We install and hire out ground-screw foundations for solar racks, carports and signs, and our workshop group equips the depots. We need a tracked screw driver with a mast, 25 a year, which one operator walks beside and controls from a distance.

1. It sets steel screws of 66 to 140 mm tube, up to 3 m long and 50 kg. Each is headed by a hexagon flange, 150 mm across flats and up to 12 mm thick.
2. It turns with 4.7 kNm, reaches 80 rpm in light soil, and presses down with 12 kN. On level ground the flange's top ends within 75 mm of the soil.
3. It works along a row: the screw's centre stands at least 450 mm outside the machine's tracks and their covers. Once parked, it corrects its place by 400 mm along the row without driving.
4. Screws stand plumb on ground that slopes up to 8 degrees in any direction.
5. Mean ground pressure in travel stays below 40 kPa, and travel speed is at least 3.5 km/h.
6. For our trailers it weighs at most 3,200 kg and packs into 6.5 m length, 2.4 m width and 2.5 m height above the bed.
7. It finds surveyed positions by satellite.
8. The operator, the person loading screws and anyone at the machine can each stop it. A lost control link stops it too.
9. It works eight-hour days in rain and dust. Depots replace wearing parts with hand tools. Electrics are 12 V, like our vehicles.
10. Build cost is at most €95,000. Our maker is a steel fabricator, who can't carry the cost of casting patterns, press dies or injection moulds, and has two fitters per machine.

The designer's answer:

**What one screw asks of the machine**

1. **Stroke.** A 3 m screw must hang clear of the soil and end with its flange almost on it. I give the head 3,300 mm of travel. With the mast standing on the ground, the flange's seat runs from 3,361 down to 61 mm above it.

2. **Push against weight.** Pressing down lifts the machine. With the spindle 1,565 mm from the centre line, 12 kN acts 2.39 m from the middle of the opposite track: 28.7 kNm. A machine of 2,830 kg gives 27.8 kN × 0.825 m = 22.9 kNm. Mast and head, an estimated 565 kg some 1.43 m off centre, add 8 kNm. On these estimates 12.9 kN would lift a track, too near 12 to rely on until the machine is weighed, so the controller cuts the push when the inclinometer sees a track lift.

**Getting the mast beside the row**

3. **Two crossed slides.** An arm swinging on a post is simpler, but at 1,565 mm reach a correction of 200 mm either way shifts the screw 13 mm off the row and turns the mast by 7 degrees. Straight slides avoid both. The lower one moves 500 mm along the row, the upper one up to 850 mm outward. Level ground takes 600 of it. On an 8-degree side slope with the mast uphill, the plumb mast's foot swings in, and 600 mm would leave it only about 250 mm outside the covers. Run right out, the upper slide's cylinder would buckle at about 39 kN, so a port relief holds its push to 19; the cylinder's maker must confirm that a factor of two is enough.

4. **Solid slide beams.** The feed's push bends the run-out slide at its outer guides: 12 kN × 1.47 m = 17.6 kNm. Two solid 70 mm square bars see 154 N/mm² there, and about 160 at the nearest screw holes, 1.22 m from the spindle; S355 this thick yields at 325. The frame's 70 × 70 × 6 tube would see about 310 before any hole is drilled.

5. **Plain guides.** Profiled linear rails need long machined seats, which the cost limit rules out. Bright-drawn flats, 15 mm thick, run in acetal shoes held by steel blocks. A shim behind each shoe takes up weld error and wear.

**Plumbing and folding with two joints**

6. **Pitch by slew drive.** The mast has to correct 10 degrees one way and fold 90 the other. A cylinder over that 100 degrees keeps only cos 50° = 0.64 of its lever at the ends. A bought twin-worm drive keeps its full 15 kNm and locks itself. With the mast level and the head at its far end, the estimated weights ask for 12.5 kNm.

7. **Lean by cylinder.** This axis needs only 10 degrees each way. The push acts 375 mm from the lean pin: 12 kN × 0.375 m = 4.5 kNm. An 80 mm cylinder with a 40 mm rod, on a lever of at least 109 mm, pulls 8.6 kNm at 210 bar.

**3.3 m of feed in a mast that fits the trailer**

8. **Cylinder and leaf chains.** A direct cylinder extends to over 6.6 m, and a mast that holds both its ends is longer than the trailer allows. A 1,650 mm cylinder inside the mast moves two sheaves, and two chains double its travel. Pulling down, it gives 1,571 mm² × 21 N/mm² ÷ 2 = 16.5 kN. The chains are rated 67 kN.

9. **Mast tube and carriage.** The 150 × 100 × 6 mm tube takes the spindle's torque at 29 N/mm² of shear (4.7 kNm over twice the enclosed area times the wall). The carriage passes that torque through rollers 130 mm apart across the mast. If only two on each side carry it, each sees 18.1 kN against 29 kN rated. Their rails are wear steel.

10. **A foot on the ground.** The whole mast can slide down 500 mm. On level ground two soles, one on either side of the screw, reach the soil after 400. The chain's lower sheave stays above the foot plate, 470 mm up. Two hand-swung jaws with a 170 mm bore guide the screw and open to let the head through. A 66 mm tube could stray 52 mm in that bore, so three more pairs, still to be drawn, will lie in the box, cut to reach in to 105, 120 and 145 mm. Each pair takes tubes at least 30 mm thinner than its bore, which leaves 15 mm all round for the thread. The head would crush a jaw left shut: an inductive switch in the foot, under each jaw's open place, lets it pass only when both stand clear.

**Turning and holding the screw**

11. **Motor and gearbox.** An 80 cm³ motor at 210 bar through 20:1 gives 5.3 kNm before losses, so 4.7 kNm needs 88% efficiency. Switched to 50 cm³, it reaches 80 rpm on the same 80 l/min, with less torque.

12. **Pinned drill tube.** Two 25 mm pins join each end. Each shear plane carries 4.7 kNm ÷ (4 × 49 mm) = 24 kN, or 49 N/mm². Parts can be changed in the field.

13. **Adapter.** A funnel leads the flange into a 151 mm hexagon. A magnet draws it home, and two sprung pins carry it.

**Running gear and power**

14. **Belts 250 mm wide.** At the 3,200 kg limit, 180 mm belts on 1.8 m of ground would press 48 kPa; 250 mm gives 35. Each drive's 2.5 kNm at 149 mm radius pulls 16.8 kN, so grip sets the limit before the motor does. Two hydraulic feet extend the support beyond the hood end of the tracks.

15. **Engine and pump.** The spindle at 50 rpm takes 24.6 kW. A 45 cm³ pump at 2,800 rpm delivers 126 l/min, or 44 kW at 210 bar, from a 55 kW diesel. One oil circuit serves every powered axis.

16. **Hoses and leads.** The upper slide's supply hangs in a sleeved loop. The head's hoses run in an energy chain of 250 mm bend radius, which moves at half the feed.

17. **Stops and position.** Two stop channels run through two cabinet buttons, a station beside the spindle and the radio receiver. They cut both valve banks and the engine. Two antennas sit on the mast top, one on a jib. With the mast folded the jib would reach 3.3 m, so it comes off for the road with two M8 screws.

**How it is made**

- *Plate parts:* laser-cut S355, S235, stainless or wear steel, folded where needed, then welded or screwed. This suits 25 a year without dies.
- *Tubes and bars:* sawn from a few stock sizes.
- *Joint bores:* reamed in line after welding. The slew drive's seats start thicker and are faced after welding.
- *Pins, sheaves, spindle:* turned; the pins are 42CrMo4, zinc-plated.
- *Recoil springs:* coiled hot and preset, as each reaches 680 N/mm² at its stop (38.5 kN on 24 mm wire).
- *Hood and track covers:* plastic sheet formed over one raised tool each, so walls have draft and openings are routed or drilled.
- *Engine, hydraulics other than the oil tank, gearboxes, belts, chains:* bought.

**Assembly and service**

1. Weld and paint the frames; machine the slew seats before paint.
2. Fit feet and track units, then tanks, valves, engine and radiator, then the cabinet's electrics.
3. Fit saddle, slide, slew drive and knuckle; shim the shoes.
4. Build the mast on trestles: cradle, carriage, feed cylinder, end caps, chains, guard.
5. Crane it onto the knuckle with one 40 mm pin, pin in the lean cylinder, then fit the head.
6. Lay hoses and leads, fill, bleed and test every stop. Covers go on last.

Shoes, shims, pins and chain anchors come off with hand tools. Belts are tensioned with a grease gun.

**Check against the brief**

1. Length: met, as a 3 m screw hangs 361 mm clear. 50 kg: met, 0.49 kN on two pins that take 5 kN each. Largest tube: met, with 15 mm all round. Thin tubes: not met until the three smaller pairs of jaws are drawn.
2. 4.7 kNm: to be tested, as it rests on drive efficiency; if 210 bar falls short, the spindle must run nearer the main relief's 250, where 74% is enough. 80 rpm: met at the motor's small setting. 12 kN: to be tested, as the weight barely holds it; the 15 kN peak is not held, so the feed's pull-down relief must open before its pull and the weight of head and carriage together lift a track. On level ground 12.9 kN does that with the slide 600 mm out (30.9 kNm ÷ 2.39 m), and 12.2 kN with it right out ((30.9 kNm + 5.5 kN × 0.25 m) ÷ 2.64 m), too near 12 to set a relief between: the machine must be weighed with its slide out, and ballasted over the mast-side track if the true figure is no higher. Flange height: met, 61 mm.
3. Outside the covers: met, 550 mm on level ground. On an 8-degree side slope with the mast uphill it is about 500 mm, as the slide's last 250 mm add to the 250 that the foot's swing leaves. The push that the weight holds on that slope has to be worked out before the relief is set. Along the row: met, 500 mm.
4. Slope: met in angle, 10 degrees on both axes; the push that the weight holds there is to be calculated for mast uphill and downhill, then tested.
5. Ground pressure: met, 31 kPa mean. Speed: not shown. 3.5 km/h turns each travel motor at 2,800 rpm, so on half the pump's 126 l/min its small setting must stay under 22 cm³; the drive's data must settle that.
6. Mass: met by estimate, 2,830 kg; the 370 kg left must also cover the mast rest and any ballast. Length 5.8 m and width 2.2 m: met. Height: met with the jib off, about 2.2 m.
7. Satellite positioning: fitted, accuracy to be tested.
8. Stops: provided, to be tested.
9. Weather and wear: to be tested. Hand tools: met for shoes, shims, pins and chain anchors; the feed rails are welded on, so they must be shown to last or be screwed on instead. 12 V: met.
10. Cost: not costed, nor are the hours of two fitters; both must be before release. Plate weldments, plain guides, formed covers and bought hydraulics serve it.

**Weak spots**

- The slide must stand at least 600 mm out before the mast goes down or leans or the head feeds, and only the controller enforces this. It also holds the head above the guide until both jaw switches read open and the operator confirms that hands are clear; no sensor sees hands. Both hazards stay open: the slide needs a switch that blocks those movements without the controller, and the jaws a guard that keeps hands out.
- No rest supports the folded mast; the worms alone hold it. The chassis needs a rest that the mast is pinned to for the road; the jolts it must take have to be worked out.

The model that follows doesn't have the mast rest, that switch or that guard yet, and of the jaws only the 170 mm pair. I won't release it until all of these and the three smaller pairs are in, the relief is set, and the cost and the fitters' hours are worked out.

design.py (build123d, millimetres) builds the pieces and their assembly, and ends with product, the parts list, where each made piece names the folder of its shop programs. Its other words: bodies: what moves as one, the first standing still; joins: how the copies of a body hold; joints: a tree, each at 0 in the pose drawn; stops: copies that meet at the end of a range; loops: pins that close a linkage; couples: gears, screws, belts and cables; rolls: how it runs on the floor; springs: their two ends; cables: drawn only; order: each copy with the way it comes from, and how far; show: about six seconds of the product at work; along: threaded on before the wire is fixed; yearly: how many are made in a year; spec: the ratings, loads, sizes and flows of such a product; drives: what moves each axis; tools: tool points with their payload. Part 1 of 7:

FILE: design.py
"""Tracked ground-screw driver: two rubber tracks, two feet, a cross slide with a boom, and a mast with a rotary head."""
import math
from collections import namedtuple

from build123d import *


# ---------------------------------------------------------------- standard sizes
CLEAR = {4: 4.5, 6: 6.6, 8: 9, 10: 11, 12: 13.5, 16: 17.5}  # clearance holes
PITCH = {4: 0.7, 6: 1, 8: 1.25, 10: 1.5, 12: 1.75, 16: 2, 20: 2.5}
FINE_PITCH = 1.5  # of the plungers, M16 and M20
SHOULDER = {8: (12, 6, 11, 13, 5.5, 4), 10: (16, 8, 13, 16, 7, 5)}  # ISO 7379: long, thread, its length, head, its height, key
CAP_HEAD = {4: (7, 3), 6: (10, 5), 8: (13, 6), 10: (16, 8), 12: (18, 10), 16: (24, 14)}  # ISO 4762: across, key
BUTTON_HEAD = {6: (10.5, 3.3, 4), 8: (14, 4.4, 5)}  # ISO 7380: across, high, key
HEX_NUT = {12: (18, 10.8), 16: (24, 14.8), 20: (30, 18)}  # ISO 4032: across flats, high; a thin nut, ISO 4035, is half its thread high
CIRCLIP = {25: (23.9, 1.2, 1.3, 3, 4.4), 40: (37.5, 1.75, 1.85, 4.4, 6)}  # DIN 471: groove, thick, slot, back, lug
SINK_D, SINK_DEEP = 26, 17  # counterbore for M16
DOWEL, DOWEL_L, DOWEL_SLIP = 12, 40, 12.03  # ISO 2338: tight in one piece, a slip fit in the other

# ---------------------------------------------------------------- pins and cylinders
PIN, PIVOT, PIN_PLAY, PIN_HEAD, PIN_TIP, PIN_END_PLAY = 25, 40, 0.05, 5, 7, 0.7
PIN_FLAT, PIN_STOP, PIN_WAY = 0.5, (10, 24, 5), 36  # a flat on the head lies against a welded stop; reamer and pin reach a hidden fork through a hole
LUG_T, LUG_R, LUG_BASE = 12, 30, 70
NARROW, WIDE = 22, 53  # from a joint's middle to the middle of each lug
SHORT_GRIP, LONG_GRIP = 2 * NARROW + LUG_T, 2 * WIDE + LUG_T
RIB_Y, CHEEK_Y, ROLL_GRIP = 49, 75, 170  # the roll joint is wide, as it carries the whole pitch moment
SHORT_LUG, LONG_LUG, CRADLE_LUG, MAST_LUG, MAST_LUG_BASE = 40, 75, 75, 100, 140
BOSS_D, BOSS_L, ROLL_BOSS_L, BOSS_R = 65, 92, 128, 46
PIVOT_BUSH, SHEAVE_BUSH = (40, 44, 40), (25, 28, 25)
Ram = namedtuple("Ram", "bore rod tube stroke closed neck nose base_eye rod_eye ports")
FOOT_RAM = Ram(60, 30, 70, 270, 467, 33, 43, 92, 30, (0, 0, 1))
SLIDE_RAM = Ram(50, 30, 60, 500, 720, 36, 43, 30, 30, (0, 1, 0))
REACH_RAM = Ram(50, 30, 60, 850, 1050, 36, 43, 30, 30, (0, 1, 0))
ROLL_RAM = Ram(80, 40, 95, 50, 283, 45, 62, 76, ROLL_BOSS_L, (0, 0, 1))
FEED_RAM = Ram(60, 40, 70, 1650, 2050, 36, 50, 86, 40, (0, 1, 0))
RAM_BASE, RAM_PISTON, PORT_RISE = 18, 35, 8
FEED_RAM_BASE, GALLERY = 170, (52, 24)  # the feed ram's base holds both ports, valve and sensor; oil enters its rod side through a gallery in the gland
TRANSFER, TRANSFER_BORE, TRANSFER_AT, TRANSFER_BLOCK, CROSS_DRILL = 16, 12, (30, 36), 28, 10  # the pipe to that gallery lies in a corner of the mast, beside the chains
RAM_SHOE, RAM_SHOE_Z, RAM_SHOE_SCREW, RAM_SHOE_SINK, RAM_SHOE_CHAMFER = (135, 40, 15), 180, 18, (11, 7.2), 4  # they brace the feed ram in the mast
SHOE_SLEEVE = (6.2, 8, 8)  # the screws come tight on steel, and the shoe floats

# ---------------------------------------------------------------- tracks
TRACK_X, TRACK_W, AXLE_Z, SPROCKET_Y, IDLER_Y = 825, 250, 175, -880, 920
LINK, LINKS, TEETH = 72, 63, 13
BELT_IN, BELT_OUT, HORN_R, HORN_X = 135, 157, 111, (17, 37)
SPROCKET_T, HUB_D, SPROCKET_PCD, DRIVE_D, DRIVE_PCD, DRIVE_SCREWS = 20, 160, 190, 138, 180, 8
FRAME_HALF, FRAME_T, FRAME_Y, FRAME_Z = 70, 8, (-715, 985), (60, 242)
FRAME_IN = FRAME_HALF - FRAME_T
ROLLER_YS, ROLLER_R = (-560, -200, 160, 520), 45
ROLLER_Z = AXLE_Z - BELT_IN + ROLLER_R
RECOIL, IDLER_SLOT_Y, IDLER_SLOT = 30, 820, 40
YOKE_Y, YOKE_T, YOKE_HALF, YOKE_HOLES, CARRIER_FOOT_T = 700, 20, 55, (98, 74), 15
SPRING_D, SPRING_WIRE, SPRING_FITTED, SPRING_FREE, SPRING_COILS = 120, 24, 390, 471, 11  # 347 N/mm, 28 kN fitted: more than twice the pull that a track's grip allows
BULKHEAD_Y, BULKHEAD_T, TENSIONER_SCREW_X, VALVE_Y, VALVE_SCREW = 181, 10, 36, 275, 60
MOTOR_PLATE_T, PAD_T, FLANGE_T, PAD_SIZE, PAD_HOLES = 15, 20, 12, (220, 160), (170, 100)
MOTOR_PLATE_R, MOTOR_PLATE_TAIL, MOTOR_RIB, NOSE_T = 122, 58, (385, 60, 10), 10
SKID, SKID_YS = (200, 58, 20), (-280, 320)  # they carry the belt's top run between its horns
COVER_X, COVER_DEEP, COVER_WALL, COVER_DRAFT, COVER_DIMPLE = 955, 60, 3, 4, 22  # the rim stands 5 outside the belt
COVER_BOLTS = ((-490, 140), (780, 140))
COVER_OUTLINE = ((-880, 48, 120), (950, 48, 95), (950, 292, 110), (-190, 292, 25), (-240, 240, 20), (-360, 240, 20), (-400, 292, 25), (-880, 292, 55))
SPACER_D, SPACER_SPIGOT, SPACER_THREAD, WASHER = 30, 18, 26, (13, 24, 2.5)  # ISO 7089, M12

# ---------------------------------------------------------------- chassis and tower
HEAVY_TUBE, LIGHT_TUBE = (120, 120, 6), (70, 70, 6)
SIDE_X, SIDE_T, FLOOR_Z, FLOOR_T, BODY_HALF = 305, 8, 570, 10, 365
FRONT_Y, REAR_Y = -700, 975
FLOOR_TOP = FLOOR_Z + FLOOR_T
LEG_YS, LEG_Z, LEG_SLOPE = (-380, 700), 150, 30
PAD_X = TRACK_X - FRAME_HALF - PAD_T
LEG_RUN = PAD_X - FLANGE_T - SIDE_X
LEG_TOP_Z = LEG_Z + LEG_RUN * math.tan(math.radians(LEG_SLOPE))
DECK_Z, DECK_T, POST_X, LONGERON_X, BOOM_Y = 1403, 6, 330, 270, 350
DECK_TOP, POST_TOP = DECK_Z + DECK_T, DECK_Z - LIGHT_TUBE[0]
POST_YS = (FRONT_Y + LIGHT_TUBE[0] / 2, REAR_Y - LIGHT_TUBE[0] / 2)
RAIL_T, RAIL_W, DECK_RAIL_W, DECK_RAIL_X, DECK_RAIL_Y = 15, 25, 80, 335, (-380, 720)
FIREWALL_T, REAR_PLATE_T, LASHING_EYE = 5, 8, (520, 40)
TIE_LUG, TIE_R, TIE_HOLE, TIE_X = (60, 100, 20), 42, 36, 230  # reach, foot and thickness of the four lugs that lash it to a trailer
BEARER_T, BEARER_W, BEARER_LEG, RADIATOR_Y, MOUNT_YS, MOUNT_X, MOUNT_H = 8, 90, 85, -1720, (-1500, -1000), 235, 50
BEARER_TOP, SKIRT_SCREW_Z = FLOOR_Z + BEARER_T, 520
CRANK_Z, BELL_Y, PUMP_PILOT, PUMP_BOLTS = 780, -900, 101.6, 146  # SAE B pump pad
INTAKE, INTAKE_DUCT, EXHAUST_DUCT, DUCT_Z = (-105, -570), (-170, -450), (150, -480), 1170
EXHAUST_D, LAGGING_D, DUCT_HOLES = 56, 96, (90, 110)  # the exhaust duct is lagged 20 thick from the engine to the deck
SIDE_HOSE = (-560, 490)
SHIELD_Y, SHIELD_X, SHIELD_TOP, SHIELD_SCREW_XS = -650, (50, 360), 1610, (100, 205)
SHIELD_KNEE, SHIELD_CHEEK_Y = (45, 80), -400  # a cheek stands between silencer and air cleaner
TRAY_X, TRAY_Z, TRAY_DEEP, TRAY_SCREW_XS, TRAY_SCREW_Z = (-365, 670), (430, 525), 250, (-250, -80, 80, 250), 490
ARM_Z, ARM_TUBE, ARM_END, STORE_Z = 1030, (30, 30, 3), 640, 1190

# ---------------------------------------------------------------- feet, drawn with the plate flat on the ground
FOOT_PIVOT, FOOT_SPLAY, FOOT_POSES, FOOT_RANGE = (470, -830, 340), 20, (26, 15), (-12, 48)
FOOT_BASE_PIN, FOOT_ROD_PIN = (-60, 262), (-540, -230)
FOOT_W, FOOT_T, FOOT_HEEL, FOOT_TOE, FOOT_LIP, FOOT_LIP_ANGLE = 440, 10, -400, -680, 125, 35
STUB_Y, STUB_Z, STUB_END = 130, 15, 80
ARM_COVER = ((-55, 15), (-390, -208))

# ---------------------------------------------------------------- cabinet, skirt and hood
CABINET_X, CABINET_REAR, CABINET_TOP, BACK_T, SHEET_T = (390, 555), 75, 1405, 6, 3
PANEL_T, PANEL, PANE_T = 2, (-690, 66, 605, 1385), 4
PANEL_BOSS, GASKET_W, GASKET_TS, PANE_LAP = (14, 3.5, 10), 10, (5, 8), 15  # the bosses stop the foam of window and hatch at 30% squeeze
WINDOW, HATCH, HATCH_HOLE = (-530, 12, 990, 1295), (-650, 35, 630, 945), (-620, 0, 670, 905)
PANEL_SCREW_YS, PANEL_SCREW_ZS, PANEL_SIDE_SCREW_Y = (-670, 48), (970, 1360), -575
HATCH_SCREW_PITCH, HATCH_SCREW_ZS, HATCH_SIDE_SCREW_YS = 160, (645, 930), (-641, 21)  # close enough to squeeze the foam all round
PANEL_SCREWS = [(y, z) for y in PANEL_SCREW_YS for z in PANEL_SCREW_ZS]
PANEL_SCREWS += [(PANEL_SCREW_YS[0] + k * (PANEL_SCREW_YS[1] - PANEL_SCREW_YS[0]) / 4, PANEL_SCREW_ZS[1]) for k in (1, 2, 3)]  # these keep the window's foam squeezed
PANEL_SCREWS += [(y, sum(PANEL_SCREW_ZS) / 2) for y in (PANEL_SIDE_SCREW_Y, PANEL_SCREW_YS[1])]
HATCH_SCREWS = [(sum(HATCH_HOLE[:2]) / 2 + k * HATCH_SCREW_PITCH, z) for k in range(-2, 3) for z in HATCH_SCREW_ZS] + [(y, sum(HATCH_SCREW_ZS) / 2) for y in HATCH_SIDE_SCREW_YS]
STOP_X, STOP_Z, STOP_HOLE, TETHER, BUSH_HOLE = 488, 1130, 22.3, (462, 685), 32.5
KEY_Z, RESET_Z = 1030, 1230  # on the cabinet's rear wall
CONTROLLER, RECEIVER, DISPLAY, SAFETY, BOARD = (-490, 800), (-100, 1160), (-380, 1150), (-305, 800), (-140, 800)
CASE_SIZES = {CONTROLLER: (200, 150, 45), RECEIVER: (110, 130, 50), DISPLAY: (200, 140, 110), SAFETY: (70, 100, 45)}
BOARD_SIZE, BOARD_EDGE, BOARD_T, STANDOFF_H, CABINET_HOLE = (160, 110), 6, 1.6, 15, (-330, 650)
TERMINALS = {"J1": (-66, -6), "J2": (-44, -30), "J3": (-25, -33), "J4": (-25, 33), "J5": (22, 33), "J6": (25, -28)}
SOCKET_PEGS = {"J4": (-5.2, 10.9), "J5": (-6.2, 6.2), "J6": (-5.2, 16.6)}  # Mega-Fit headers
CABINET_GROMMET, LAMP_GROMMET = (44, 60, BACK_T), (8, 14, 2)  # bore, hole and wall
SIDE_GROMMET = (98, 110, SIDE_T)
SKIRT_T, SKIRT_TOP, SKIRT_LOW = 2, (-1925, 645), (-1790, 428)
SKIRT_HOLE, SKIRT_GRID = 38, (73.5, 74, 7, 3)
SKIRT_SLOT, SKIRT_SLOT_AT = (55, 25), (-1180, 525)
LAMP, LAMP_BRACKET_T, LAMP_LEAD, ISOLATOR = (465, -1732, 650), 5, (-1600, 720), (-790, 785)
HOOD_FRONT, HOOD_REAR, HOOD_LOW, HOOD_TOP, HOOD_HALF = -1943, -715, 650, 1460, 445
HOOD_WALL, HOOD_CORNER, HOOD_EDGE, HOOD_TUMBLE, HOOD_LEAN, HOOD_CROWN, HOOD_CROWN_Y = 4, 65, 55, 4, 7, 3400, -1250
FRONT_WINDOW = ((-268, 135, 18), (268, 135, 18), (297, 702, 18), (-297, 702, 18))
SIDE_WINDOW = ((-1600, 298, 28), (-1060, 270, 25), (-790, 445, 40), (-790, 715, 18), (-1030, 695, 600), (-1250, 645, 110))
SIDE_CUT = ((-1845, -30), (HOOD_REAR + 30, -30), (HOOD_REAR + 30, 438), (-1040, 152, 40), (-1778, 166, 35))
SEAL_SQUEEZE = 1
GRILLE_T, GRILLE_LAP, MESH, MESH_WEB = 1.5, 14, (25, 11), 3  # 70% open, and too narrow for a finger
TAPE_T = 2  # foam tape takes up what the hood grows in the heat
TRIM_T, TRIM_LAP, TRIM_LIP = 3, 14, 9
EDGE_TRIM = (15, 2)
ROOF_SCREWS, ROOF_HOLE, ROOF_WASHER = [(x, y) for x in (-220, 0, 220) for y in (-870, -750)], 11.5, (6.4, 18, 1.6)  # ISO 7093; the holes leave the roof room to grow
ROOF_SLEEVE = (6.2, 10, HOOD_WALL)  # the screws come tight on steel
HOOD_RIB_X, HOOD_RIB_T, HOOD_RIB_DEEP, HOOD_RIB_R = 283, 5, (60, 25), 3000  # two ribs run forward from the bow and carry the hood's weight to hinges and struts
HOOD_BAR, HOOD_BAR_YS = (660, 40, 4), (-1230, -1700)  # the roof lies on these bars, on foam tape
HANDLE_SCREWS, LOCK, LOCK_D = ((-30, 122), (150, 122)), (18, 118), 16
TONGUE, TONGUE_T, TONGUE_DEEP, LOCK_SQUARE, KEEPER_T, KEEPER_X, LATCH_PLAY = 32, 6, 24, 8, 8, -6, 0.5
HINGE, STRUT_LOW, STRUT_HIGH, HOOD_OPEN, BOW_T, STRUT_L = (-725, 1425), (-1120, 900), (-880, 1400), 55, 6, 715
BAFFLE_T, BAFFLE_GAP, BAFFLE_SCREWS = 2, 8, [(x, z) for x in (-250, 250) for z in (713, 1235)]

# ---------------------------------------------------------------- tanks and valves
TANK_HALF, TANK_Y, TANK_Z, TANK_FOOT, TANK_SCREW_X, LID_T = 290, (-430, -10), (590, 1146), 45, 200, 8
FILTER, FILTER_BOLTS, SUCTION, DRAIN = (-130, -140), 116, (-125, 690), (100, 75)
FILLER, PROBE, SIGHT_GLASS, TANK_BAFFLE = (-220, -340), (-225, -70), (-230, 1050), (-240, 970)
CLEAN_OUT, CLEAN_OUT_D, TANK_COVER, TANK_COVER_PCD, TANK_GASKET_T, TANK_GASKET_GAP = (130, -220), 200, (260, 6), 232, 2, 1.7
G2, G2_DEEP, SUCTION_BORE, SOCKET_SPIGOT, SOCKET_FLANGE, SOCKET_NOSE = (59.614, 2.309), 20, 50, 58, (70, 8), 28  # ISO 228; 126 l/min flow at 1.1 m/s
SHUT_OFF_L, HOSE_TAIL_L = 115, 62
FILTER_BOWL, RETURN_THREAD, RETURN_THREAD_L = (86, 95), (41.91, 2.309), 20  # ISO 228 G 1 1/4
RETURN_PIPE, DIFFUSER, DIFFUSER_HOLE = (42, 36, 220), (80, 110), 16  # the return leaves 210 and more under the fill level, at 0.3 m/s
LEAK_PIPE, LEAK_SOCKET = (22, 18, 320), (32, 25)  # each piston unit's case drains through a pipe of its own, free of the filter and under the oil
LEAK_PIPES = {"pump": (-40, -200), "head": (-45, -50), "far": (0, -50), "near": (45, -50)}
FUEL_Y, FUEL_SCREW_X = 180, 250
BATTERY, BATTERY_SIZE, BATTERY_TIE = (-150, 520), (315, 175, 190), 102
LOWER_BANK, UPPER_BANK, SECTION, BANK_HALF, BANK_SCREWS = (170, 560), (-60, 585), 40, 185, (344, 55)
COOLER, COOLER_SCREW_X = (-90, 865), 150
SUPPLY_FUSE, FUSE_SCREW_ZS = (278, 850), (815, 885)

# ---------------------------------------------------------------- saddle, slide and boom
BLOCK_L, BLOCK_Y, BLOCK_Z, GROOVE_HALF, BLOCK_SCREW = 100, (-20, 50), (-27.5, 32.5), 12.5, (28, 30)
SHOE_PLAY, SHOE_LIP, SHOE_BACK = 0.25, 6, 5  # the rails are bright-drawn bar, h11, and run bare and greased
SHIM_T = 2  # each shim is chosen from 0.5 to 3.5 to suit the welded rails, and changed as its shoe wears
GROOVE_FLOOR = SHOE_BACK + SHIM_T
SIDE_RANGE, REACH, LEVEL_REACH = (-400, 100), REACH_RAM.stroke, 600  # from 600 out, the mast's foot passes the track and its cover at any lean; the rest is for ground that rises toward the mast
PLATE_T, SADDLE_T = 20, 25
SLIDE_RAIL_START = -380
DECK_RAIL_Z = DECK_Z + RAIL_T / 2
SADDLE_Z = DECK_RAIL_Z + BLOCK_Z[1]
SADDLE_TOP = SADDLE_Z + SADDLE_T
SLIDE_RAIL_Z = SADDLE_TOP + BLOCK_Z[1]
SLIDE_Z = SADDLE_TOP + SHORT_LUG  # the middle of the beams and of the reach cylinder
SLIDE_TOP, SLIDE_X, BEAM_Y, SLIDE_PLATE_T = SLIDE_Z + LIGHT_TUBE[0] / 2, (-450, 950), 135, 10
SLIDE_HALF = BEAM_Y + LIGHT_TUBE[0] / 2
BASE_TOP = SLIDE_TOP + SLIDE_PLATE_T
SADDLE_BLOCK_Y, SLIDE_BLOCK_XS, BLOCK_SCREW_WAY = 150, (-330, 50), 28
SADDLE_HALF, SADDLE_TONGUE = (DECK_RAIL_X + BLOCK_Y[1], SLIDE_HALF + RAIL_W + BLOCK_Y[1]), (50, 70)  # the tongue carries the reach cylinder's lugs: its end beyond their pin, and half its width
RAIL_GUARD_X, RAIL_GUARD_H, RAIL_GUARD_DEEP, RAIL_GUARD_SCREW_XS = (255, 370), 85, 70, (280, 345)
SIDE_BASE = (0, FRONT_Y + LIGHT_TUBE[0] + SHORT_LUG, SADDLE_Z - LONG_LUG)
SIDE_ROD = (0, SIDE_BASE[1] + SLIDE_RAM.closed - SIDE_RANGE[0], SIDE_BASE[2])
REACH_BASE = (SLIDE_X[0] + SHORT_LUG, BOOM_Y, SLIDE_Z)
REACH_ROD = (REACH_BASE[0] + REACH_RAM.closed, BOOM_Y, SLIDE_Z)
BOOM_TUBE, BOOM_SLOPE, BOOM_END_X, PITCH_Z, PITCH_RANGE = (273, 6), 35, -445, 1890, (-10, 90)
BOOM_RISE = PITCH_Z - BASE_TOP
SLEW_R, SLEW_T, SLEW_RING_R, SLEW_PCD, KNUCKLE_PCD, SLEW_SCREWS = 205, 60, 140, 370, 230, 8  # the outer screws stand 15 clear of the boom's tube, for its weld
SLEW_X = BOOM_END_X - PLATE_T
KNUCKLE_X = SLEW_X - SLEW_T - 10
WEB_Z, WEB_L, WEB_T, WEB_HOLE, KNUCKLE_LID_Z, KNUCKLE_LID_T = 1812, 280, 15, 28, 2074, 12  # web and lid close the knuckle to a box
ROLL_PIVOT, ROLL_ROD, ROLL_BASE, ROLL = (-590, 2140), (-470, 2150), (-425, 2455), 10
SENSOR, SENSOR_SCREW = (905, 418), 25
LASER_BEAM, TARGET_X, TARGET = (433, SLIDE_TOP - 46), -100, (24, 50, 6)  # it looks back along the slide
BASE_SCREW_XS, BASE_SCREW_OFF = (20, 138, 256), 15
STATION_Y, STATION, STATION_HOLES = 95, (68, 53), ((-20, -27), (20, 27))  # the stop of whoever loads the screws
LOOP_D, SLIDE_CUFF, TOWER_CUFF, SLEEVE_BRACKET_T = 64, (-460, 700), (-450, 1180, 1150), 8  # the slide's supply hangs between these in a sleeve

# ---------------------------------------------------------------- mast
MAST_X, MAST_TUBE, MAST_Z, MAST_SHIFT, FEED_RANGE = -715, (150, 100, 6), (1030, 5900), 500, (-650, 2650)  # the soles meet level ground 100 before the shift ends
MAST_CORNER = 2  # the tube's corner radius in walls, EN 10219
MAST_SIDE, MAST_FACE = MAST_TUBE[1] / 2, MAST_TUBE[0] / 2
MAST_RAIL_Z = (MAST_Z[0] + 140, MAST_Z[1] - 140)
MAST_RAIL_X, MAST_RAIL_Y = MAST_FACE - RAIL_T / 2, MAST_SIDE + RAIL_W
CRADLE_X, CARRIAGE_X = MAST_X + MAST_RAIL_X + BLOCK_Z[1], MAST_X - MAST_FACE - 25
CARRIER_HALF = MAST_RAIL_Y + BLOCK_Y[1]
CRADLE_Z, CRADLE_BLOCK_ZS = (2195, 2890), (2255, 2835)
SHELF_PLATE_Z, CARRIAGE_Z, CARRIAGE_WINDOW = (1880, 2020), (2100, 2820), 40
FOLLOWER_R, FOLLOWER_W, FOLLOWER_SEAT, FOLLOWER_STUD, FOLLOWER_PLAY = 26, 26, 24, 40, 0.05  # cam follower NUKRE 52: its eccentric sets it against the rail
FOLLOWER_ZS, FOLLOWER_EDGE, GUIDE_SCREW_ZS, GUIDE_SCREW_L = (1848, 2060, 2858), 30, (1954, 2800), 40
CARRIAGE_CHEEK_Y, CARRIAGE_ENDS = MAST_RAIL_Y + 5, (FOLLOWER_ZS[0] - FOLLOWER_EDGE, FOLLOWER_ZS[-1] + FOLLOWER_EDGE)
INCLINOMETER, SLEEVE_D = (450, 2520), 84
COLLAR, COLLAR_SIZE, COLLAR_SLOPE, COLLAR_SKEW = (-485, 40, 2435), (104, 44), 38, 25  # a band on the sleeve, which hangs free and sinks with the mast
CAP_T, CAP_PLAY, CAP_HOLE, CAP_LAP, CAP_OUT, HANGER, SHEAVE_OUT = 8, 1, 25.5, 130, 160, 85, 79  # cap and foot pass 3 over the chains, and keep them in their grooves
CAP_HALF, CAP_LAND = MAST_FACE - 1, 8
CHAIN_D, CHAIN_W, CHAIN_OUT, CHAIN_IN, ANCHOR_X, ANCHOR_BACK = 12, 28, 92, 52, 46, 35  # leaf chain BL466
ANCHOR_STUD, ANCHOR_HEAD, TAKE_UP, CHAIN_EYE = 160, 45, 100, (20, 87, 50)
FEED_PORTS, FEED_PORT_HOLES = (5690, 5630, 5745), (36, 36, 22)  # two hoses and the stroke sensor's plug
END_SHEAVE_R, END_SHEAVE_X = (CHAIN_OUT + CHAIN_IN) / 2, MAST_X + (CHAIN_IN - CHAIN_OUT) / 2
FEED_BASE_Z = MAST_Z[1] - HANGER
RAM_END_Z = FEED_BASE_Z - FEED_RAM.closed + FEED_RANGE[0] / 2
FEED_STOP, FEED_STOP_HOLES = (2 * (CARRIAGE_CHEEK_Y + PLATE_T), 50, 6), (-34, -18, 18, 34)
LUG_PAD, LUG_PAD_X = (65, 180, 10), -687.5  # spreads the shift cylinder's load over the mast's wall
SHIFT_BASE = (CRADLE_X - CRADLE_LUG, BOOM_Y + MAST_SIDE + LUG_PAD[2] + MAST_LUG, 2420)
SHIFT_ROD = (*SHIFT_BASE[:2], SHIFT_BASE[2] - SLIDE_RAM.closed)
BLOCK_SHEAVES, SHEAVE_HALF, SHEAVE_GROOVE, SHEAVE_PLATE_T, RAM_END_SCREW, TAB_ZS, TAB_T = (115, 245), 19, CHAIN_W / 2 + 1, 8, 20, (2610, 2310), 20
MAST_TOP = MAST_Z[1] + CAP_OUT + CAP_T
GUARD_X, GUARD_Y, GUARD_Z, GUARD_T, GUARD_FOOT_T = (-1045, -865), (95, 195), (3040, 5640), 1.5, 6
GUARD_MID = (sum(GUARD_X) / 2, sum(GUARD_Y) / 2)
HOOP_ZS, HOOP_W, HOOP_T, HOOP_KNEE_Y, HOOP_SCREW_Y, GUARD_SCREW_X, CUFF_EAR = (3440, 5620), 36, 8, 255, 20, 45, 26
DRAG, DRAG_INSIDE, DRAG_R, DRAG_X, DRAG_BEND_Z = (104, 54), (88, 40), 250, -926, 4160  # the energy chain that carries the head's hoses over the feed
DRAG_END, DRAG_END_ZS, DRAG_SCREW_X, DRAG_ARM_T = 80, (3470, 2740), 36, 6
DRAG_YS = (GUARD_Y[0] + 30, GUARD_Y[0] + 30 + 2 * DRAG_R)
CLAMP_PLATE, CLAMP_SCREW_X, GUARD_GROMMET, GUARD_HOLE_Z = (122, 60, 4), 50, (50, 60, GUARD_T), 3200
STRAP, STRAP_ZS, STRAP_PITCH = (56, 20, 22), (4300, 4780), 55  # inside width and depth, and height
CLIP_X, CLIP_Z, CLIP_PITCH, CLIPS, CLIP_SCREW = -688, 1319, 236, 18, 18
JIB_ROOT, JIB_SKEW, JIB_L, JIB_TUBE, JIB_BOLTS = (-690, 425), 6, 1200, (30, 30, 3), (20, 75)
JIB_ANTENNA, ANTENNA_X, ANTENNA_STEMS, BRACKET_T, BRACKET_SCREW_XS = JIB_L + 75, -985, (60, 28), 4, (-750, -685)
BRACKET_X, BRACKET_HALF = (ANTENNA_X - 55, MAST_X + 65), 31

# ---------------------------------------------------------------- rotary head
SPINDLE_X, SHELF_Z, HOUSING_Z, HOUSING_H, HOUSING_R, HEAD_FLANGE_R, HEAD_PCD, HEAD_SCREWS = -965, 1976, 1950, 174, 90, 122, 215, 8
BEARING, BEARING_SEATS, SEAL, LOCK_NUT = (80, 140, 28.25, 26, 22), (47, 116), (100, 140, 13), (105, 15)  # 30216, KM 16
CONE_SEAT_R, CUP_SEAT_R = (BEARING[0] + 0.02) / 2, (BEARING[1] - 0.03) / 2  # m5 and N7
DRIVE_HEX, HEX_Z, GEAR_RATIO, GEARBOX_H, RING_GEAR_H, MOTOR_PCD = 63.5, (170, 215), 20, 286, 186, 180
OUTPUT_HUB, OUTPUT_STAGE, INPUT_STAGE = (120, 10), (190, 176), (150, 220)  # across, and the height of its top: the planets of both stages, 4:1 and 5:1, fill their ring gears
SUN_D, SUN_Z, SUN_COLLAR, SUN_COLLAR_Z, GEAR_PLAY = 50, 180, 70, (230, 246), 0.2  # the collar locates the sun shaft in the case
MOTOR_PILOT, O_RING, O_RING_GROOVE = (140, 10), (144, 3), (4, 2.3)  # four-bolt flange ISO 3019-2
SLIP_SEAT_R, NIPPLE_Z = (BEARING[0] - 0.03) / 2, 100  # g6, so that the lock nut can set the upper cone
SHELF_FRONT, APRON_T, DRILL_TUBE, DRILL_TUBE_L, SPIGOT_L, SPIGOT_PINS, TUBE_TOP = -1125, 6, (114.3, 10), 740, 120, (32, 88), -20
SOCKET_D = 98  # both ends of the tube are bored
SPIGOT_R = SOCKET_D / 2 - 0.05
ADAPTER_L, ADAPTER_R, FUNNEL, SCREW_HEX, SCREW_HEX_DEEP, HEX_RELIEF = 130, 105, 12, 151, 30, 16  # takes the 150 hexagon flange that heads ground screws of 66 to 140 tube
MAGNET, MAGNET_THREAD = (100, 22), 24  # it draws that flange home against the hexagon's floor
Plunger = namedtuple("Plunger", "thread long pin travel flats hexagon knob high")
CATCH, CATCH_TIP_R, CATCH_GAP = Plunger(20, 14, 12, 10, 22, 5, 28, 17), 78, 12.5  # two pins snap in under opposite corners of a flange up to 12 thick, and carry the screw

# ---------------------------------------------------------------- mast foot and screw guide, measured from the spindle's axis
MAST_OFF, WAY_R = MAST_X - SPINDLE_X, 145  # the adapter passes through the foot, with its catches drawn back too
MAST_FOOT_Z, MAST_FOOT_X, MAST_FOOT_HALF, MAST_FOOT_DRAIN, MAST_FOOT_DRAIN_XS = MAST_Z[0] - CAP_OUT, (72, 190), (235, 70), 30, (185, 280)
MAST_LEG_AT, MAST_LEG_VENT = (115, 190), (5, 25)
SOLE, SOLE_X, SOLE_Z = (160, 150, 12), 78, 400  # two legs keep the bottom sheave and its chain 470 over the ground, and the foot over the track at any lean
SHROUD_H = 230
JAW_PIVOT, JAW_SCREW, JAW_T, JAW_W, JAW_PLAY, JAW_SWING = (135, 120), 10, 15, 30, 0.5, 75
JAW_BORE, JAW_TIP = 170, 43  # for the thread of a 140 screw; thinner screws take jaws with a smaller bore
JAW_STOP, JAW_LATCH, JAW_PLUNGER = (42, 20), (70, 60), Plunger(16, 26, 10, 8, 19, 8, 31, 29)  # radius and angle from the pivot, with the jaw shut
JAW_SWITCH, JAW_SWITCH_D, JAW_SWITCH_L = (80, -24), 12, 50  # radius and angle too; only an open jaw lies over it


# ================================================================ drawing helpers
def sin(a):
    return math.sin(math.radians(a))


def cos(a):
    return math.cos(math.radians(a))


def tan(a):
    return math.tan(math.radians(a))


def polar(r, a):
    return r * cos(a), r * sin(a)


def ring(across, count, start=0):
    return [(across / 2 * cos(start + 360 * k / count), across / 2 * sin(start + 360 * k / count)) for k in range(count)]


def grid(x, y):
    return [(a * x / 2, b * y / 2) for a in (-1, 1) for b in (-1, 1)]


def closed(arcs, mode):
    """Adds to the open sketch the face inside a run of (start, middle, end) arcs and the lines between them."""
    edges = []
    for (a, middle, b), after in zip(arcs, arcs[1:] + arcs[:1]):
        if (a - b).length > 1e-6:
            edges.append(Edge.make_three_point_arc(a, middle, b))
        if (b - after[0]).length > 1e-6:
            edges.append(Edge.make_line(b, after[0]))
    face = Face(Wire(edges))
    add(face if face.normal_at().Z > 0 else -face, mode=mode)


def outline(*corners, mode=Mode.ADD):
    """A polygon in the open sketch; a third number rounds that corner."""
    points, arcs = [Vector(c[0], c[1]) for c in corners], []
    for k, (corner, p) in enumerate(zip(corners, points)):
        back, on = (points[k - 1] - p).normalized(), (points[(k + 1) % len(points)] - p).normalized()
        r, half = corner[2] if len(corner) > 2 else 0, math.acos(max(-1, back.dot(on))) / 2
        inward = (back + on).normalized() * (r / math.sin(half) - r) if r else Vector()
        arcs.append((p + back * (r / math.tan(half)), p + inward, p + on * (r / math.tan(half))))
    closed(arcs, mode)


def wrapped(*nodes):
    """The outline of a string laid anticlockwise round corners (x, y) and circles (x, y, radius)."""
    nodes = [(*n, 0)[:3] for n in nodes]
    ways = [math.atan2(b[1] - a[1], b[0] - a[0]) - math.acos((a[2] - b[2]) / math.dist(a[:2], b[:2])) for a, b in zip(nodes, nodes[1:] + nodes[:1])]
    turns = [(ways[k - 1], (ways[k] - ways[k - 1]) % math.tau) for k in range(len(nodes))]
    closed([tuple(Vector(x + r * math.cos(a + f * t), y + r * math.sin(a + f * t)) for f in (0, 0.5, 1)) for (x, y, r), (a, t) in zip(nodes, turns)], Mode.ADD)


def shifted(path, by, loop=False):
    """The corners of a path moved to its left, each with the sense of its turn."""
    points, out = [Vector(p[0], p[1]) for p in path], []
    for k, p in enumerate(points):
        before = (p - points[k - 1] if k or loop else points[1] - p).normalized()
        after = (points[(k + 1) % len(points)] - p).normalized() if k < len(points) - 1 or loop else before
        left = Vector(0, 0, 1).cross(before + after) * (by / (1 + before.dot(after)))
        turn = before.cross(after).Z
        out.append(((p + left).X, (p + left).Y, 0 if abs(turn) < 1e-6 else math.copysign(1, turn)))
    return out


def inset(corners, by):
    """An anticlockwise outline with rounded corners, made smaller all round."""
    return [(x, y, *[r - by * turn for r in c[2:]]) for (x, y, turn), c in zip(shifted(corners, by, loop=True), corners)]


def folded(path, t, r):
    """The section of a folded sheet, which lies to the left of path; r is the inside radius."""
    near = [(x, y, {1: r + t, -1: r, 0: 0}[turn]) for x, y, turn in shifted(path, 0)]
    far = [(x, y, {1: r, -1: r + t, 0: 0}[turn]) for x, y, turn in shifted(path, t)]
    outline(*near, *far[::-1])


def panel(x0, x1, y0, y1, r=0, mode=Mode.ADD):
    outline((x0, y0, r), (x1, y0, r), (x1, y1, r), (x0, y1, r), mode=mode)


def window(x0, x1, y0, y1, r):
    panel(x0, x1, y0, y1, r, Mode.SUBTRACT)


def holes(d, *points):
    with Locations(*points):
        Circle(d / 2, mode=Mode.SUBTRACT)


def block(x0, x1, y0, y1, z0, z1, r=0, mode=Mode.ADD):
    """A box in the open part, with its edges rounded by r."""
    solid = Solid.make_box(x1 - x0, y1 - y0, z1 - z0, Plane((x0, y0, z0)))
    add(solid.fillet(r, solid.edges()) if r else solid, mode=mode)


def rod(d, a, b, mode=Mode.ADD):
    way = Vector(b) - Vector(a)
    add(Solid.make_cylinder(d / 2, way.length, Plane(a, z_dir=way)), mode=mode)


def bore(d, a, b):
    rod(d, a, b, Mode.SUBTRACT)


def drilled(d, points, z0, z1):
    add([Solid.make_cylinder(d / 2, z1 - z0, Plane((x, y, z0))) for x, y in points], mode=Mode.SUBTRACT)


def lathe(*corners):
    """A half section (radius, height); a third number chamfers that corner."""
    points, out = [Vector(c[0], c[1]) for c in corners], []
    for k, (corner, p) in enumerate(zip(corners, points)):
        cuts = [p + (points[j % len(points)] - p).normalized() * corner[2] for j in (k - 1, k + 1)] if len(corner) > 2 else [p]
        out += [(round(q.X, 4), round(q.Y, 4)) for q in cuts]
    return out


def turned(profile):
    with BuildPart() as part:
        with BuildSketch(Plane.XZ):
            outline(*profile)
        revolve(axis=Axis.Z)
    return part.part


def beam(tube, length, start=0, end=0, corner=1.5):
    """A round (d, wall) or square (w, h, wall) tube from the origin along x, with its ends mitred."""
    reach = tube[0]
    with BuildPart() as part:
        with BuildSketch(Plane.YZ.offset(-reach)):
            for less, mode in ((0, Mode.ADD), (tube[-1], Mode.SUBTRACT)):
                if len(tube) == 2:
                    Circle(tube[0] / 2 - less, mode=mode)
                else:
                    RectangleRounded(tube[0] - 2 * less, tube[1] - 2 * less, corner * tube[2] - less, mode=mode)
        extrude(amount=length + 2 * reach)
        split(bisect_by=Plane((0, 0, 0), z_dir=(1, -tan(start), 0)))
        split(bisect_by=Plane((length, 0, 0), z_dir=(-1, tan(end), 0)))
    return part.part


def bar(w, h, length):
    with BuildPart() as part:
        Box(length, w, h, align=(Align.MIN, Align.CENTER, Align.CENTER))
    return part.part


X, Y, Z = Vector(1, 0, 0), Vector(0, 1, 0), Vector(0, 0, 1)


def on(point, way, x=None):
    """A place whose z points along way."""
    return Plane(Vector(point), x_dir=x, z_dir=way).location


def along(point, way, y):
    """A place whose x points along way."""
    return Plane(Vector(point), x_dir=way, z_dir=Vector(way).cross(Vector(y))).location


def spot(place, *point):
    return (place * Pos(*point)).position


def heading(place, way=Z):
    return spot(place, *way) - place.position


HOOD_FACE = Plane((0, HOOD_FRONT, HOOD_LOW), x_dir=X, z_dir=(0, -cos(HOOD_LEAN), sin(HOOD_LEAN)))
HOOD_SIDE = Plane((HOOD_HALF, 0, HOOD_LOW), x_dir=Y, z_dir=(cos(HOOD_TUMBLE), 0, sin(HOOD_TUMBLE)))


# ================================================================ standard parts
def make_cap_screw(d, length):
    across, key = CAP_HEAD[d]
    with BuildPart() as screw:
        add(turned(lathe((0, -length), (d / 2, -length, 0.05 * d), (d / 2, 0), (across / 2, 0), (across / 2, d, 0.09 * d), (0, d))))
        with BuildSketch(Plane.XY.offset(d)):
            RegularPolygon(key / 2, 6, major_radius=False)
        extrude(amount=-0.55 * d, mode=Mode.SUBTRACT)
    return screw.part


def make_button_screw(d, length):
    across, high, key = BUTTON_HEAD[d]
    with BuildPart() as screw:
        add(turned(lathe((0, -length), (d / 2, -length, 0.6), (d / 2, 0), (across / 2, 0), (across / 2, 0.15 * high), (0.42 * across, 0.6 * high), (0.25 * across, high), (0, high))))
        with BuildSketch(Plane.XY.offset(high)):
            RegularPolygon(key / 2, 6, major_radius=False)
        extrude(amount=-0.6 * high, mode=Mode.SUBTRACT)
    return screw.part


def make_shoulder_screw(d):
    long, thread_d, thread_l, head, high, key = SHOULDER[d]
    with BuildPart() as screw:
        add(turned(lathe((0, -thread_l), (thread_d / 2, -thread_l, 0.5), (thread_d / 2, 0), (d / 2 - 0.02, 0), (d / 2 - 0.02, long), (head / 2, long), (head / 2, long + high, 0.5), (0, long + high))))
        with BuildSketch(Plane.XY.offset(long + high)):
            RegularPolygon(key / 2, 6, major_radius=False)
        extrude(amount=-0.6 * high, mode=Mode.SUBTRACT)
    return screw.part


def make_plunger(size):
    """The hexagon's underside lies on z = 0, and the thread points to -z."""
    with BuildPart() as part:
        add(turned(lathe((0, -size.long), (size.thread / 2, -size.long, 0.9), (size.thread / 2, 0), (0, 0))))
        with BuildSketch():
            RegularPolygon(size.flats / 2, 6, major_radius=False)
        extrude(amount=size.hexagon)
        drilled(size.pin + 0.06, [(0, 0)], -size.long, size.hexagon)
    return part.part


def make_plunger_pin(size, tip, lead_in=0):
    """Pin and knob, sprung out; a lead-in of 45 degrees faces -x."""
    r, knob, low, top = size.pin / 2, size.knob / 2, size.hexagon + 0.3, size.hexagon + size.high
    with BuildPart() as part:
        add(turned(lathe((0, -tip), (r, -tip, 0.8), (r, low), (0.65 * knob, low), (0.65 * knob, low + 0.3 * size.high), (knob, low + 0.6 * size.high), (knob, top, 3), (0, top))))
        if lead_in:
            split(bisect_by=Plane((-r, 0, lead_in - tip), z_dir=(1, 0, 1)))
    return part.part


def make_nut(d, thin=False):
    flats, high = HEX_NUT[d]
    with BuildPart() as nut:
        with BuildSketch():
            RegularPolygon(flats / 2, 6, major_radius=False)
            holes(d, (0, 0))
        extrude(amount=d / 2 if thin else high)
    return nut.part


def make_dowel():
    return turned(lathe((0, 0), (DOWEL / 2, 0, 1.2), (DOWEL / 2, DOWEL_L, 1.2), (0, DOWEL_L)))


def make_o_ring():
    bore_d, cord = O_RING
    with BuildPart() as part:
        Torus((bore_d + cord) / 2, cord / 2)
    return part.part


def make_grease_nipple():
    with BuildPart() as part:
        add(turned(lathe((0, -5.5), (3, -5.5, 0.5), (3, 3), (2.2, 5), (2.2, 6), (3.25, 7.5), (3.25, 8.5), (2, 10.5), (0, 10.5))))
        with BuildSketch():
            RegularPolygon(3.5, 6, major_radius=False)
        extrude(amount=3)
    return part.part


def make_washer(inside, outside, thick):
    return turned([(inside / 2, 0), (outside / 2, 0), (outside / 2, thick), (inside / 2, thick)])


def make_grommet(bore_d, hole, wall):
    lip = hole / 2 + 1
    half = [(bore_d / 2, wall / 2 + 3, 1), (lip, wall / 2 + 3, 1), (lip, wall / 2), (hole / 2, wall / 2)]
    return turned(lathe(*[(c[0], -c[1], *c[2:]) for c in half], *half[::-1]))


def cuff_screws(d):
    return ring(d + 2 * CUFF_EAR, 2)


def make_circlip(d):
    groove, thick, _, back, lug = CIRCLIP[d]
    with BuildPart() as clip:
        with BuildSketch():
            with Locations((0, 0.2 * back)):
                Circle(groove / 2 + 0.8 * back)
            panel(-0.25 * d, 0.25 * d, -groove / 2 - 0.8 * lug, 0)
            holes(groove, (0, 0))
            window(-0.08 * d, 0.08 * d, -d, 0, 0)
        extrude(amount=thick)
    return clip.part


def make_bush(d, outside, length):
    return turned(lathe((d / 2, 0), (outside / 2, 0, 0.5), (outside / 2, length, 0.5), (d / 2, length)))


# ================================================================ pins, lugs and guides
def pin_profile(d, grip):
    groove, _, slot, _, _ = CIRCLIP[d]
    r, clip, tip = (d - PIN_PLAY) / 2, -grip - PIN_END_PLAY, -grip - PIN_TIP
    return lathe((0, tip), (r, tip, 1), (r, clip - slot), (groove / 2, clip - slot), (groove / 2, clip), (r, clip), (r, 0), (d / 2 + 3.5, 0), (d / 2 + 3.5, PIN_HEAD, 1), (0, PIN_HEAD))


def headed_pin(d, grip):
    with BuildPart() as part:
        add(turned(pin_profile(d, grip)))
        block(d / 2 + PIN_FLAT, d, -d, d, 0, PIN_HEAD, mode=Mode.SUBTRACT)
    return part.part


def make_pin_stop():
    with BuildPart() as part:
        with BuildSketch():
            panel(0, PIN_STOP[0], -PIN_STOP[1] / 2, PIN_STOP[1] / 2, 1)
        extrude(amount=PIN_STOP[2])
    return part.part


def make_short_pin():
    return headed_pin(PIN, SHORT_GRIP)


def make_long_pin():
    return headed_pin(PIN, LONG_GRIP)


def make_pivot_pin():
    return headed_pin(PIVOT, LONG_GRIP)


def make_roll_pin():
    return headed_pin(PIVOT, ROLL_GRIP)


def make_rod_pin():
    return headed_pin(PIN, ROLL_GRIP)


def boss_profile(length):
    return lathe((PIVOT_BUSH[1] / 2, -length / 2, 1), (BOSS_D / 2, -length / 2, 1), (BOSS_D / 2, length / 2, 1), (PIVOT_BUSH[1] / 2, length / 2, 1))


def make_pivot_boss():
    return turned(boss_profile(BOSS_L))


def make_roll_boss():
    return turned(boss_profile(ROLL_BOSS_L))


def lug(length, base=LUG_BASE):
    """The pin is the z axis, and the foot lies toward -x."""
    with BuildPart() as part:
        with BuildSketch():
            wrapped((-length, base / 2), (-length, -base / 2), (0, 0, LUG_R))
            holes(PIN, (0, 0))
        extrude(amount=LUG_T / 2, both=True)
    return part.part


def make_short_lug():
    return lug(SHORT_LUG)


def make_long_lug():
    return lug(LONG_LUG)


def make_cradle_lug():
    return lug(CRADLE_LUG)


def make_mast_lug():
    return lug(MAST_LUG, MAST_LUG_BASE)


BLOCK_HOLES = [(s * BLOCK_SCREW[0], BLOCK_SCREW[1]) for s in (-1, 1)]


def make_guide_block():
    """The rail's edge runs along x through the origin; the face toward +z is screwed to the carrier."""
    with BuildPart() as part:
        with BuildSketch(Plane.XY.offset(BLOCK_Z[0])):
            outline((-BLOCK_L / 2, BLOCK_Y[0]), (BLOCK_L / 2, BLOCK_Y[0]), (BLOCK_L / 2, BLOCK_Y[1]), (-BLOCK_L / 2, BLOCK_Y[1]))
            holes(CLEAR[16], *BLOCK_HOLES)
        extrude(amount=BLOCK_Z[1] - BLOCK_Z[0])
        block(-BLOCK_L, BLOCK_L, BLOCK_Y[0], GROOVE_FLOOR, -GROOVE_HALF, GROOVE_HALF, mode=Mode.SUBTRACT)
        drilled(SINK_D, BLOCK_HOLES, BLOCK_Z[0], BLOCK_Z[0] + SINK_DEEP)
    return part.part


def shoe_outline(play=0.05):
    """Lips at both ends hook round the block."""
    x, end, z, lip = BLOCK_L / 2 + 0.2, BLOCK_L / 2 + SHOE_LIP, GROOVE_HALF - play, GROOVE_HALF + SHOE_LIP
    half = [(end, -lip), (end, lip), (x, lip), (x, z), (-x, z), (-x, lip)]
    return half + [(-a, -b) for a, b in half]


def make_guide_shoe():
    with BuildPart() as part:
        with BuildSketch(Plane.XZ.offset(-SHOE_BACK)):
            outline(*shoe_outline())
        extrude(amount=SHOE_BACK - BLOCK_Y[0])
        block(-BLOCK_L, BLOCK_L, BLOCK_Y[0], SHOE_PLAY, -RAIL_T / 2 - SHOE_PLAY, RAIL_T / 2 + SHOE_PLAY, mode=Mode.SUBTRACT)
    return part.part


def make_guide_shim():
    with BuildPart() as part:
        with BuildSketch(Plane.XZ.offset(-GROOVE_FLOOR)):
            outline(*shoe_outline(SHOE_PLAY))
        extrude(amount=SHIM_T)
    return part.part


# ================================================================ cylinders: the base pin is the y axis, the rod points to +x
def eye(x, width, way, neck, greased):
    rod(2 * PIN, (x, -width / 2, 0), (x, width / 2, 0))
    block(min(x, x + way * neck), max(x, x + way * neck), -min(width, 40) / 2, min(width, 40) / 2, -20, 20)
    if greased:  # a bronze bush and its capped nipple
        rod(10, (x, 0, 0), (x, 0, PIN + 14))
    bore(PIN + 0.1, (x, -width, 0), (x, width, 0))


def swings(ram):
    return ram in (FOOT_RAM, ROLL_RAM)

def ports(ram):
    """Where the two hoses are screwed on, G 3/8, and the M12 socket of the stroke sensor."""
    xs = [FEED_BASE_Z - z for z in FEED_PORTS] if ram is FEED_RAM else (ram.neck + 25, ram.closed - ram.nose - 50, ram.neck + 70)
    return [Vector(x, 0, 0) + Vector(ram.ports) * (ram.tube / 2 + PORT_RISE) for x in xs]


def ram_floor(ram):
    return ram.neck + (FEED_RAM_BASE if ram is FEED_RAM else RAM_BASE)


def feed_passages():
    """The first port opens into the cap side. The second leads through the transfer pipe to the gland, past the end of the piston's travel."""
    (cap, rod_side, _), floor, (y, z) = ports(FEED_RAM), ram_floor(FEED_RAM), TRANSFER_AT
    end, r, inner = floor + RAM_PISTON + FEED_RAM.stroke, TRANSFER_BORE / 2, FEED_RAM.rod / 2
    start, gland = rod_side.X, end + GALLERY[1] / 2
    for x, long in ((start, TRANSFER_BLOCK), (gland, TRANSFER_BLOCK), *[(start + k * (gland - start) / 4, 12) for k in (1, 2, 3)]):  # two port blocks and three saddles
        block(x - long / 2, x + long / 2, y - 11, y + 11, 8, z + 10, r=2)
    rod(TRANSFER, (start, y, z), (gland, y, z))
    bore(GALLERY[0], (end, 0, 0), (end + GALLERY[1], 0, 0))
    bore(GALLERY[0], (floor - 3, 0, 0), (floor, 0, 0))
    bore(TRANSFER_BORE, (cap.X - r, -r, 0), (floor, -r, 0))
    bore(TRANSFER_BORE, (start - r, y, z), (gland + r, y, z))
    for a, b in ((cap, (cap.X, -r, 0)), (rod_side, (start, 2 * r, 0)), ((start, inner, 0), (start, y, z)), ((gland, y, z), (gland, inner / 2, 0))):
        bore(CROSS_DRILL, a, b)


def ram_shoe_section():
    """The chamfers clear the inside corners of the mast's tube."""
    length, _, thick = RAM_SHOE
    return lathe((-length / 2, 0), (length / 2, 0), (length / 2, thick, RAM_SHOE_CHAMFER), (-length / 2, thick, RAM_SHOE_CHAMFER))


def make_barrel(ram):
    front, floor = ram.closed - ram.nose, ram_floor(ram)
    with BuildPart() as barrel:
        rod(ram.tube, (ram.neck, 0, 0), (front, 0, 0))
        chamfer(barrel.edges().filter_by(GeomType.CIRCLE), 2)
        for d, port in zip((25, 25, 14), ports(ram)):
            rod(d, (port.X, 0, 0), port)
        if ram is ROLL_RAM:  # load-holding valve
            block(ram.neck + 45, front - 70, -30, 30, 30, ram.tube / 2 + 55, r=5)
        if ram is FEED_RAM:  # pads at the gland halve the length that could buckle
            with BuildSketch(Plane.YZ.offset(front - 10)):
                for s in (-1, 1):
                    outline(*[(s * (SHORT_GRIP / 2 + up), along_it) for along_it, up in ram_shoe_section()])
            extrude(amount=-RAM_SHOE[1])
            feed_passages()
        bore(ram.bore, (floor, 0, 0), (floor + RAM_PISTON + ram.stroke, 0, 0))
        bore(ram.rod + 0.1, (floor, 0, 0), (front, 0, 0))
        eye(0, ram.base_eye, 1, ram.neck + 1, swings(ram))
    return barrel.part


def make_rod(ram):
    floor = ram_floor(ram)
    with BuildPart() as part:
        rod(ram.bore - 0.1, (floor, 0, 0), (floor + RAM_PISTON, 0, 0))
        rod(ram.rod, (floor, 0, 0), (ram.closed - (44 if ram is FEED_RAM else 30), 0, 0))
        if ram is FEED_RAM:  # a tapped block takes the sheave plates
            block(ram.closed - 45, ram.closed + 40, -ram.rod_eye / 2, ram.rod_eye / 2, -25, 25)
            for s in (-1, 1):
                bore(12, (ram.closed + s * RAM_END_SCREW, -20, 0), (ram.closed + s * RAM_END_SCREW, 20, 0))
        else:
            eye(ram.closed, ram.rod_eye, -1, 32, swings(ram))
    return part.part


# ================================================================ track units: x = 0 is the middle of the belt
def link_place(links):
    """The place of a link, counted forward from the top of the sprocket; z points outward from the line of the axles."""
    s, turn, run = links * LINK, TEETH * LINK / 2, IDLER_Y - SPROCKET_Y
    far, s = divmod(s, turn + run)
    start, way = (IDLER_Y, -1) if far else (SPROCKET_Y, 1)
    return Pos(0, start + way * max(s - turn, 0), AXLE_Z) * Rot(180 * (far + min(s / turn, 1)), 0, 0)


def make_track():
    def loop(r, mode=Mode.ADD):
        with Locations(((SPROCKET_Y + IDLER_Y) / 2, AXLE_Z)):
            SlotCenterToCenter(IDLER_Y - SPROCKET_Y, 2 * r, mode=mode)

    def tooth(x0, x1, root, tip, wide, narrow):
        face = Face(Wire.make_polygon([(x0, -wide, root), (x0, wide, root), (x0, narrow, tip), (x0, -narrow, tip)]))
        return Solid.extrude(face, (x1 - x0, 0, 0))

    with BuildPart() as belt:
        with BuildSketch(Plane.YZ):
            loop(BELT_OUT)
            loop(BELT_IN, Mode.SUBTRACT)
        extrude(amount=TRACK_W / 2, both=True)
        rows = ((-TRACK_W / 2, -72, 0.3), (-66, -16, 0.5), (16, 66, 0.5), (72, TRACK_W / 2, 0.7))
        treads = [link_place(k + lag) * tooth(x0, x1, BELT_OUT - 4, AXLE_Z - 0.7, 26, 15) for k in range(LINKS) for x0, x1, lag in rows]
        horns = [link_place(k + 0.5) * tooth(x, x + HORN_X[1] - HORN_X[0], BELT_IN + 2, HORN_R, 16, 8) for k in range(LINKS) for x in (-HORN_X[1], HORN_X[0])]
        add(treads + horns)
        add([link_place(k) * tooth(-13, 13, BELT_IN - 5, BELT_OUT + 3, 20, 20) for k in range(LINKS)], mode=Mode.SUBTRACT)
    return belt.part


def make_sprocket():
    with BuildPart() as part:
        with BuildSketch():
            Circle(BELT_IN - 0.05)
            with PolarLocations(0, TEETH):
                outline((BELT_IN - 5, -16), (BELT_OUT - 1, -7, 4), (BELT_OUT - 1, 7, 4), (BELT_IN - 5, 16))
            holes(HUB_D + 0.4, (0, 0))
            holes(CLEAR[12], *ring(SPROCKET_PCD, DRIVE_SCREWS))
        extrude(amount=SPROCKET_T / 2, both=True)
    return part.part


DRIVE_PORTS, DRIVE_DRAIN = [(20, s * 28, -185) for s in (-1, 1)], (48, 0, -185)


def make_travel_motor():
    with BuildPart() as part:
        add(turned(lathe((0, -175), (DRIVE_D / 2, -175, 10), (DRIVE_D / 2, -FRAME_HALF), (105, -FRAME_HALF), (105, -50), (60, -50), (60, 60), (0, 60))))
        for x, y, z in DRIVE_PORTS:  # G 1/2
            rod(30, (x, y, z), (x, y, -170))
        rod(20, DRIVE_DRAIN, (*DRIVE_DRAIN[:2], -170))  # case drain, G 1/4
        drilled(12, ring(DRIVE_PCD, DRIVE_SCREWS), -FRAME_HALF, -50)
    return part.part
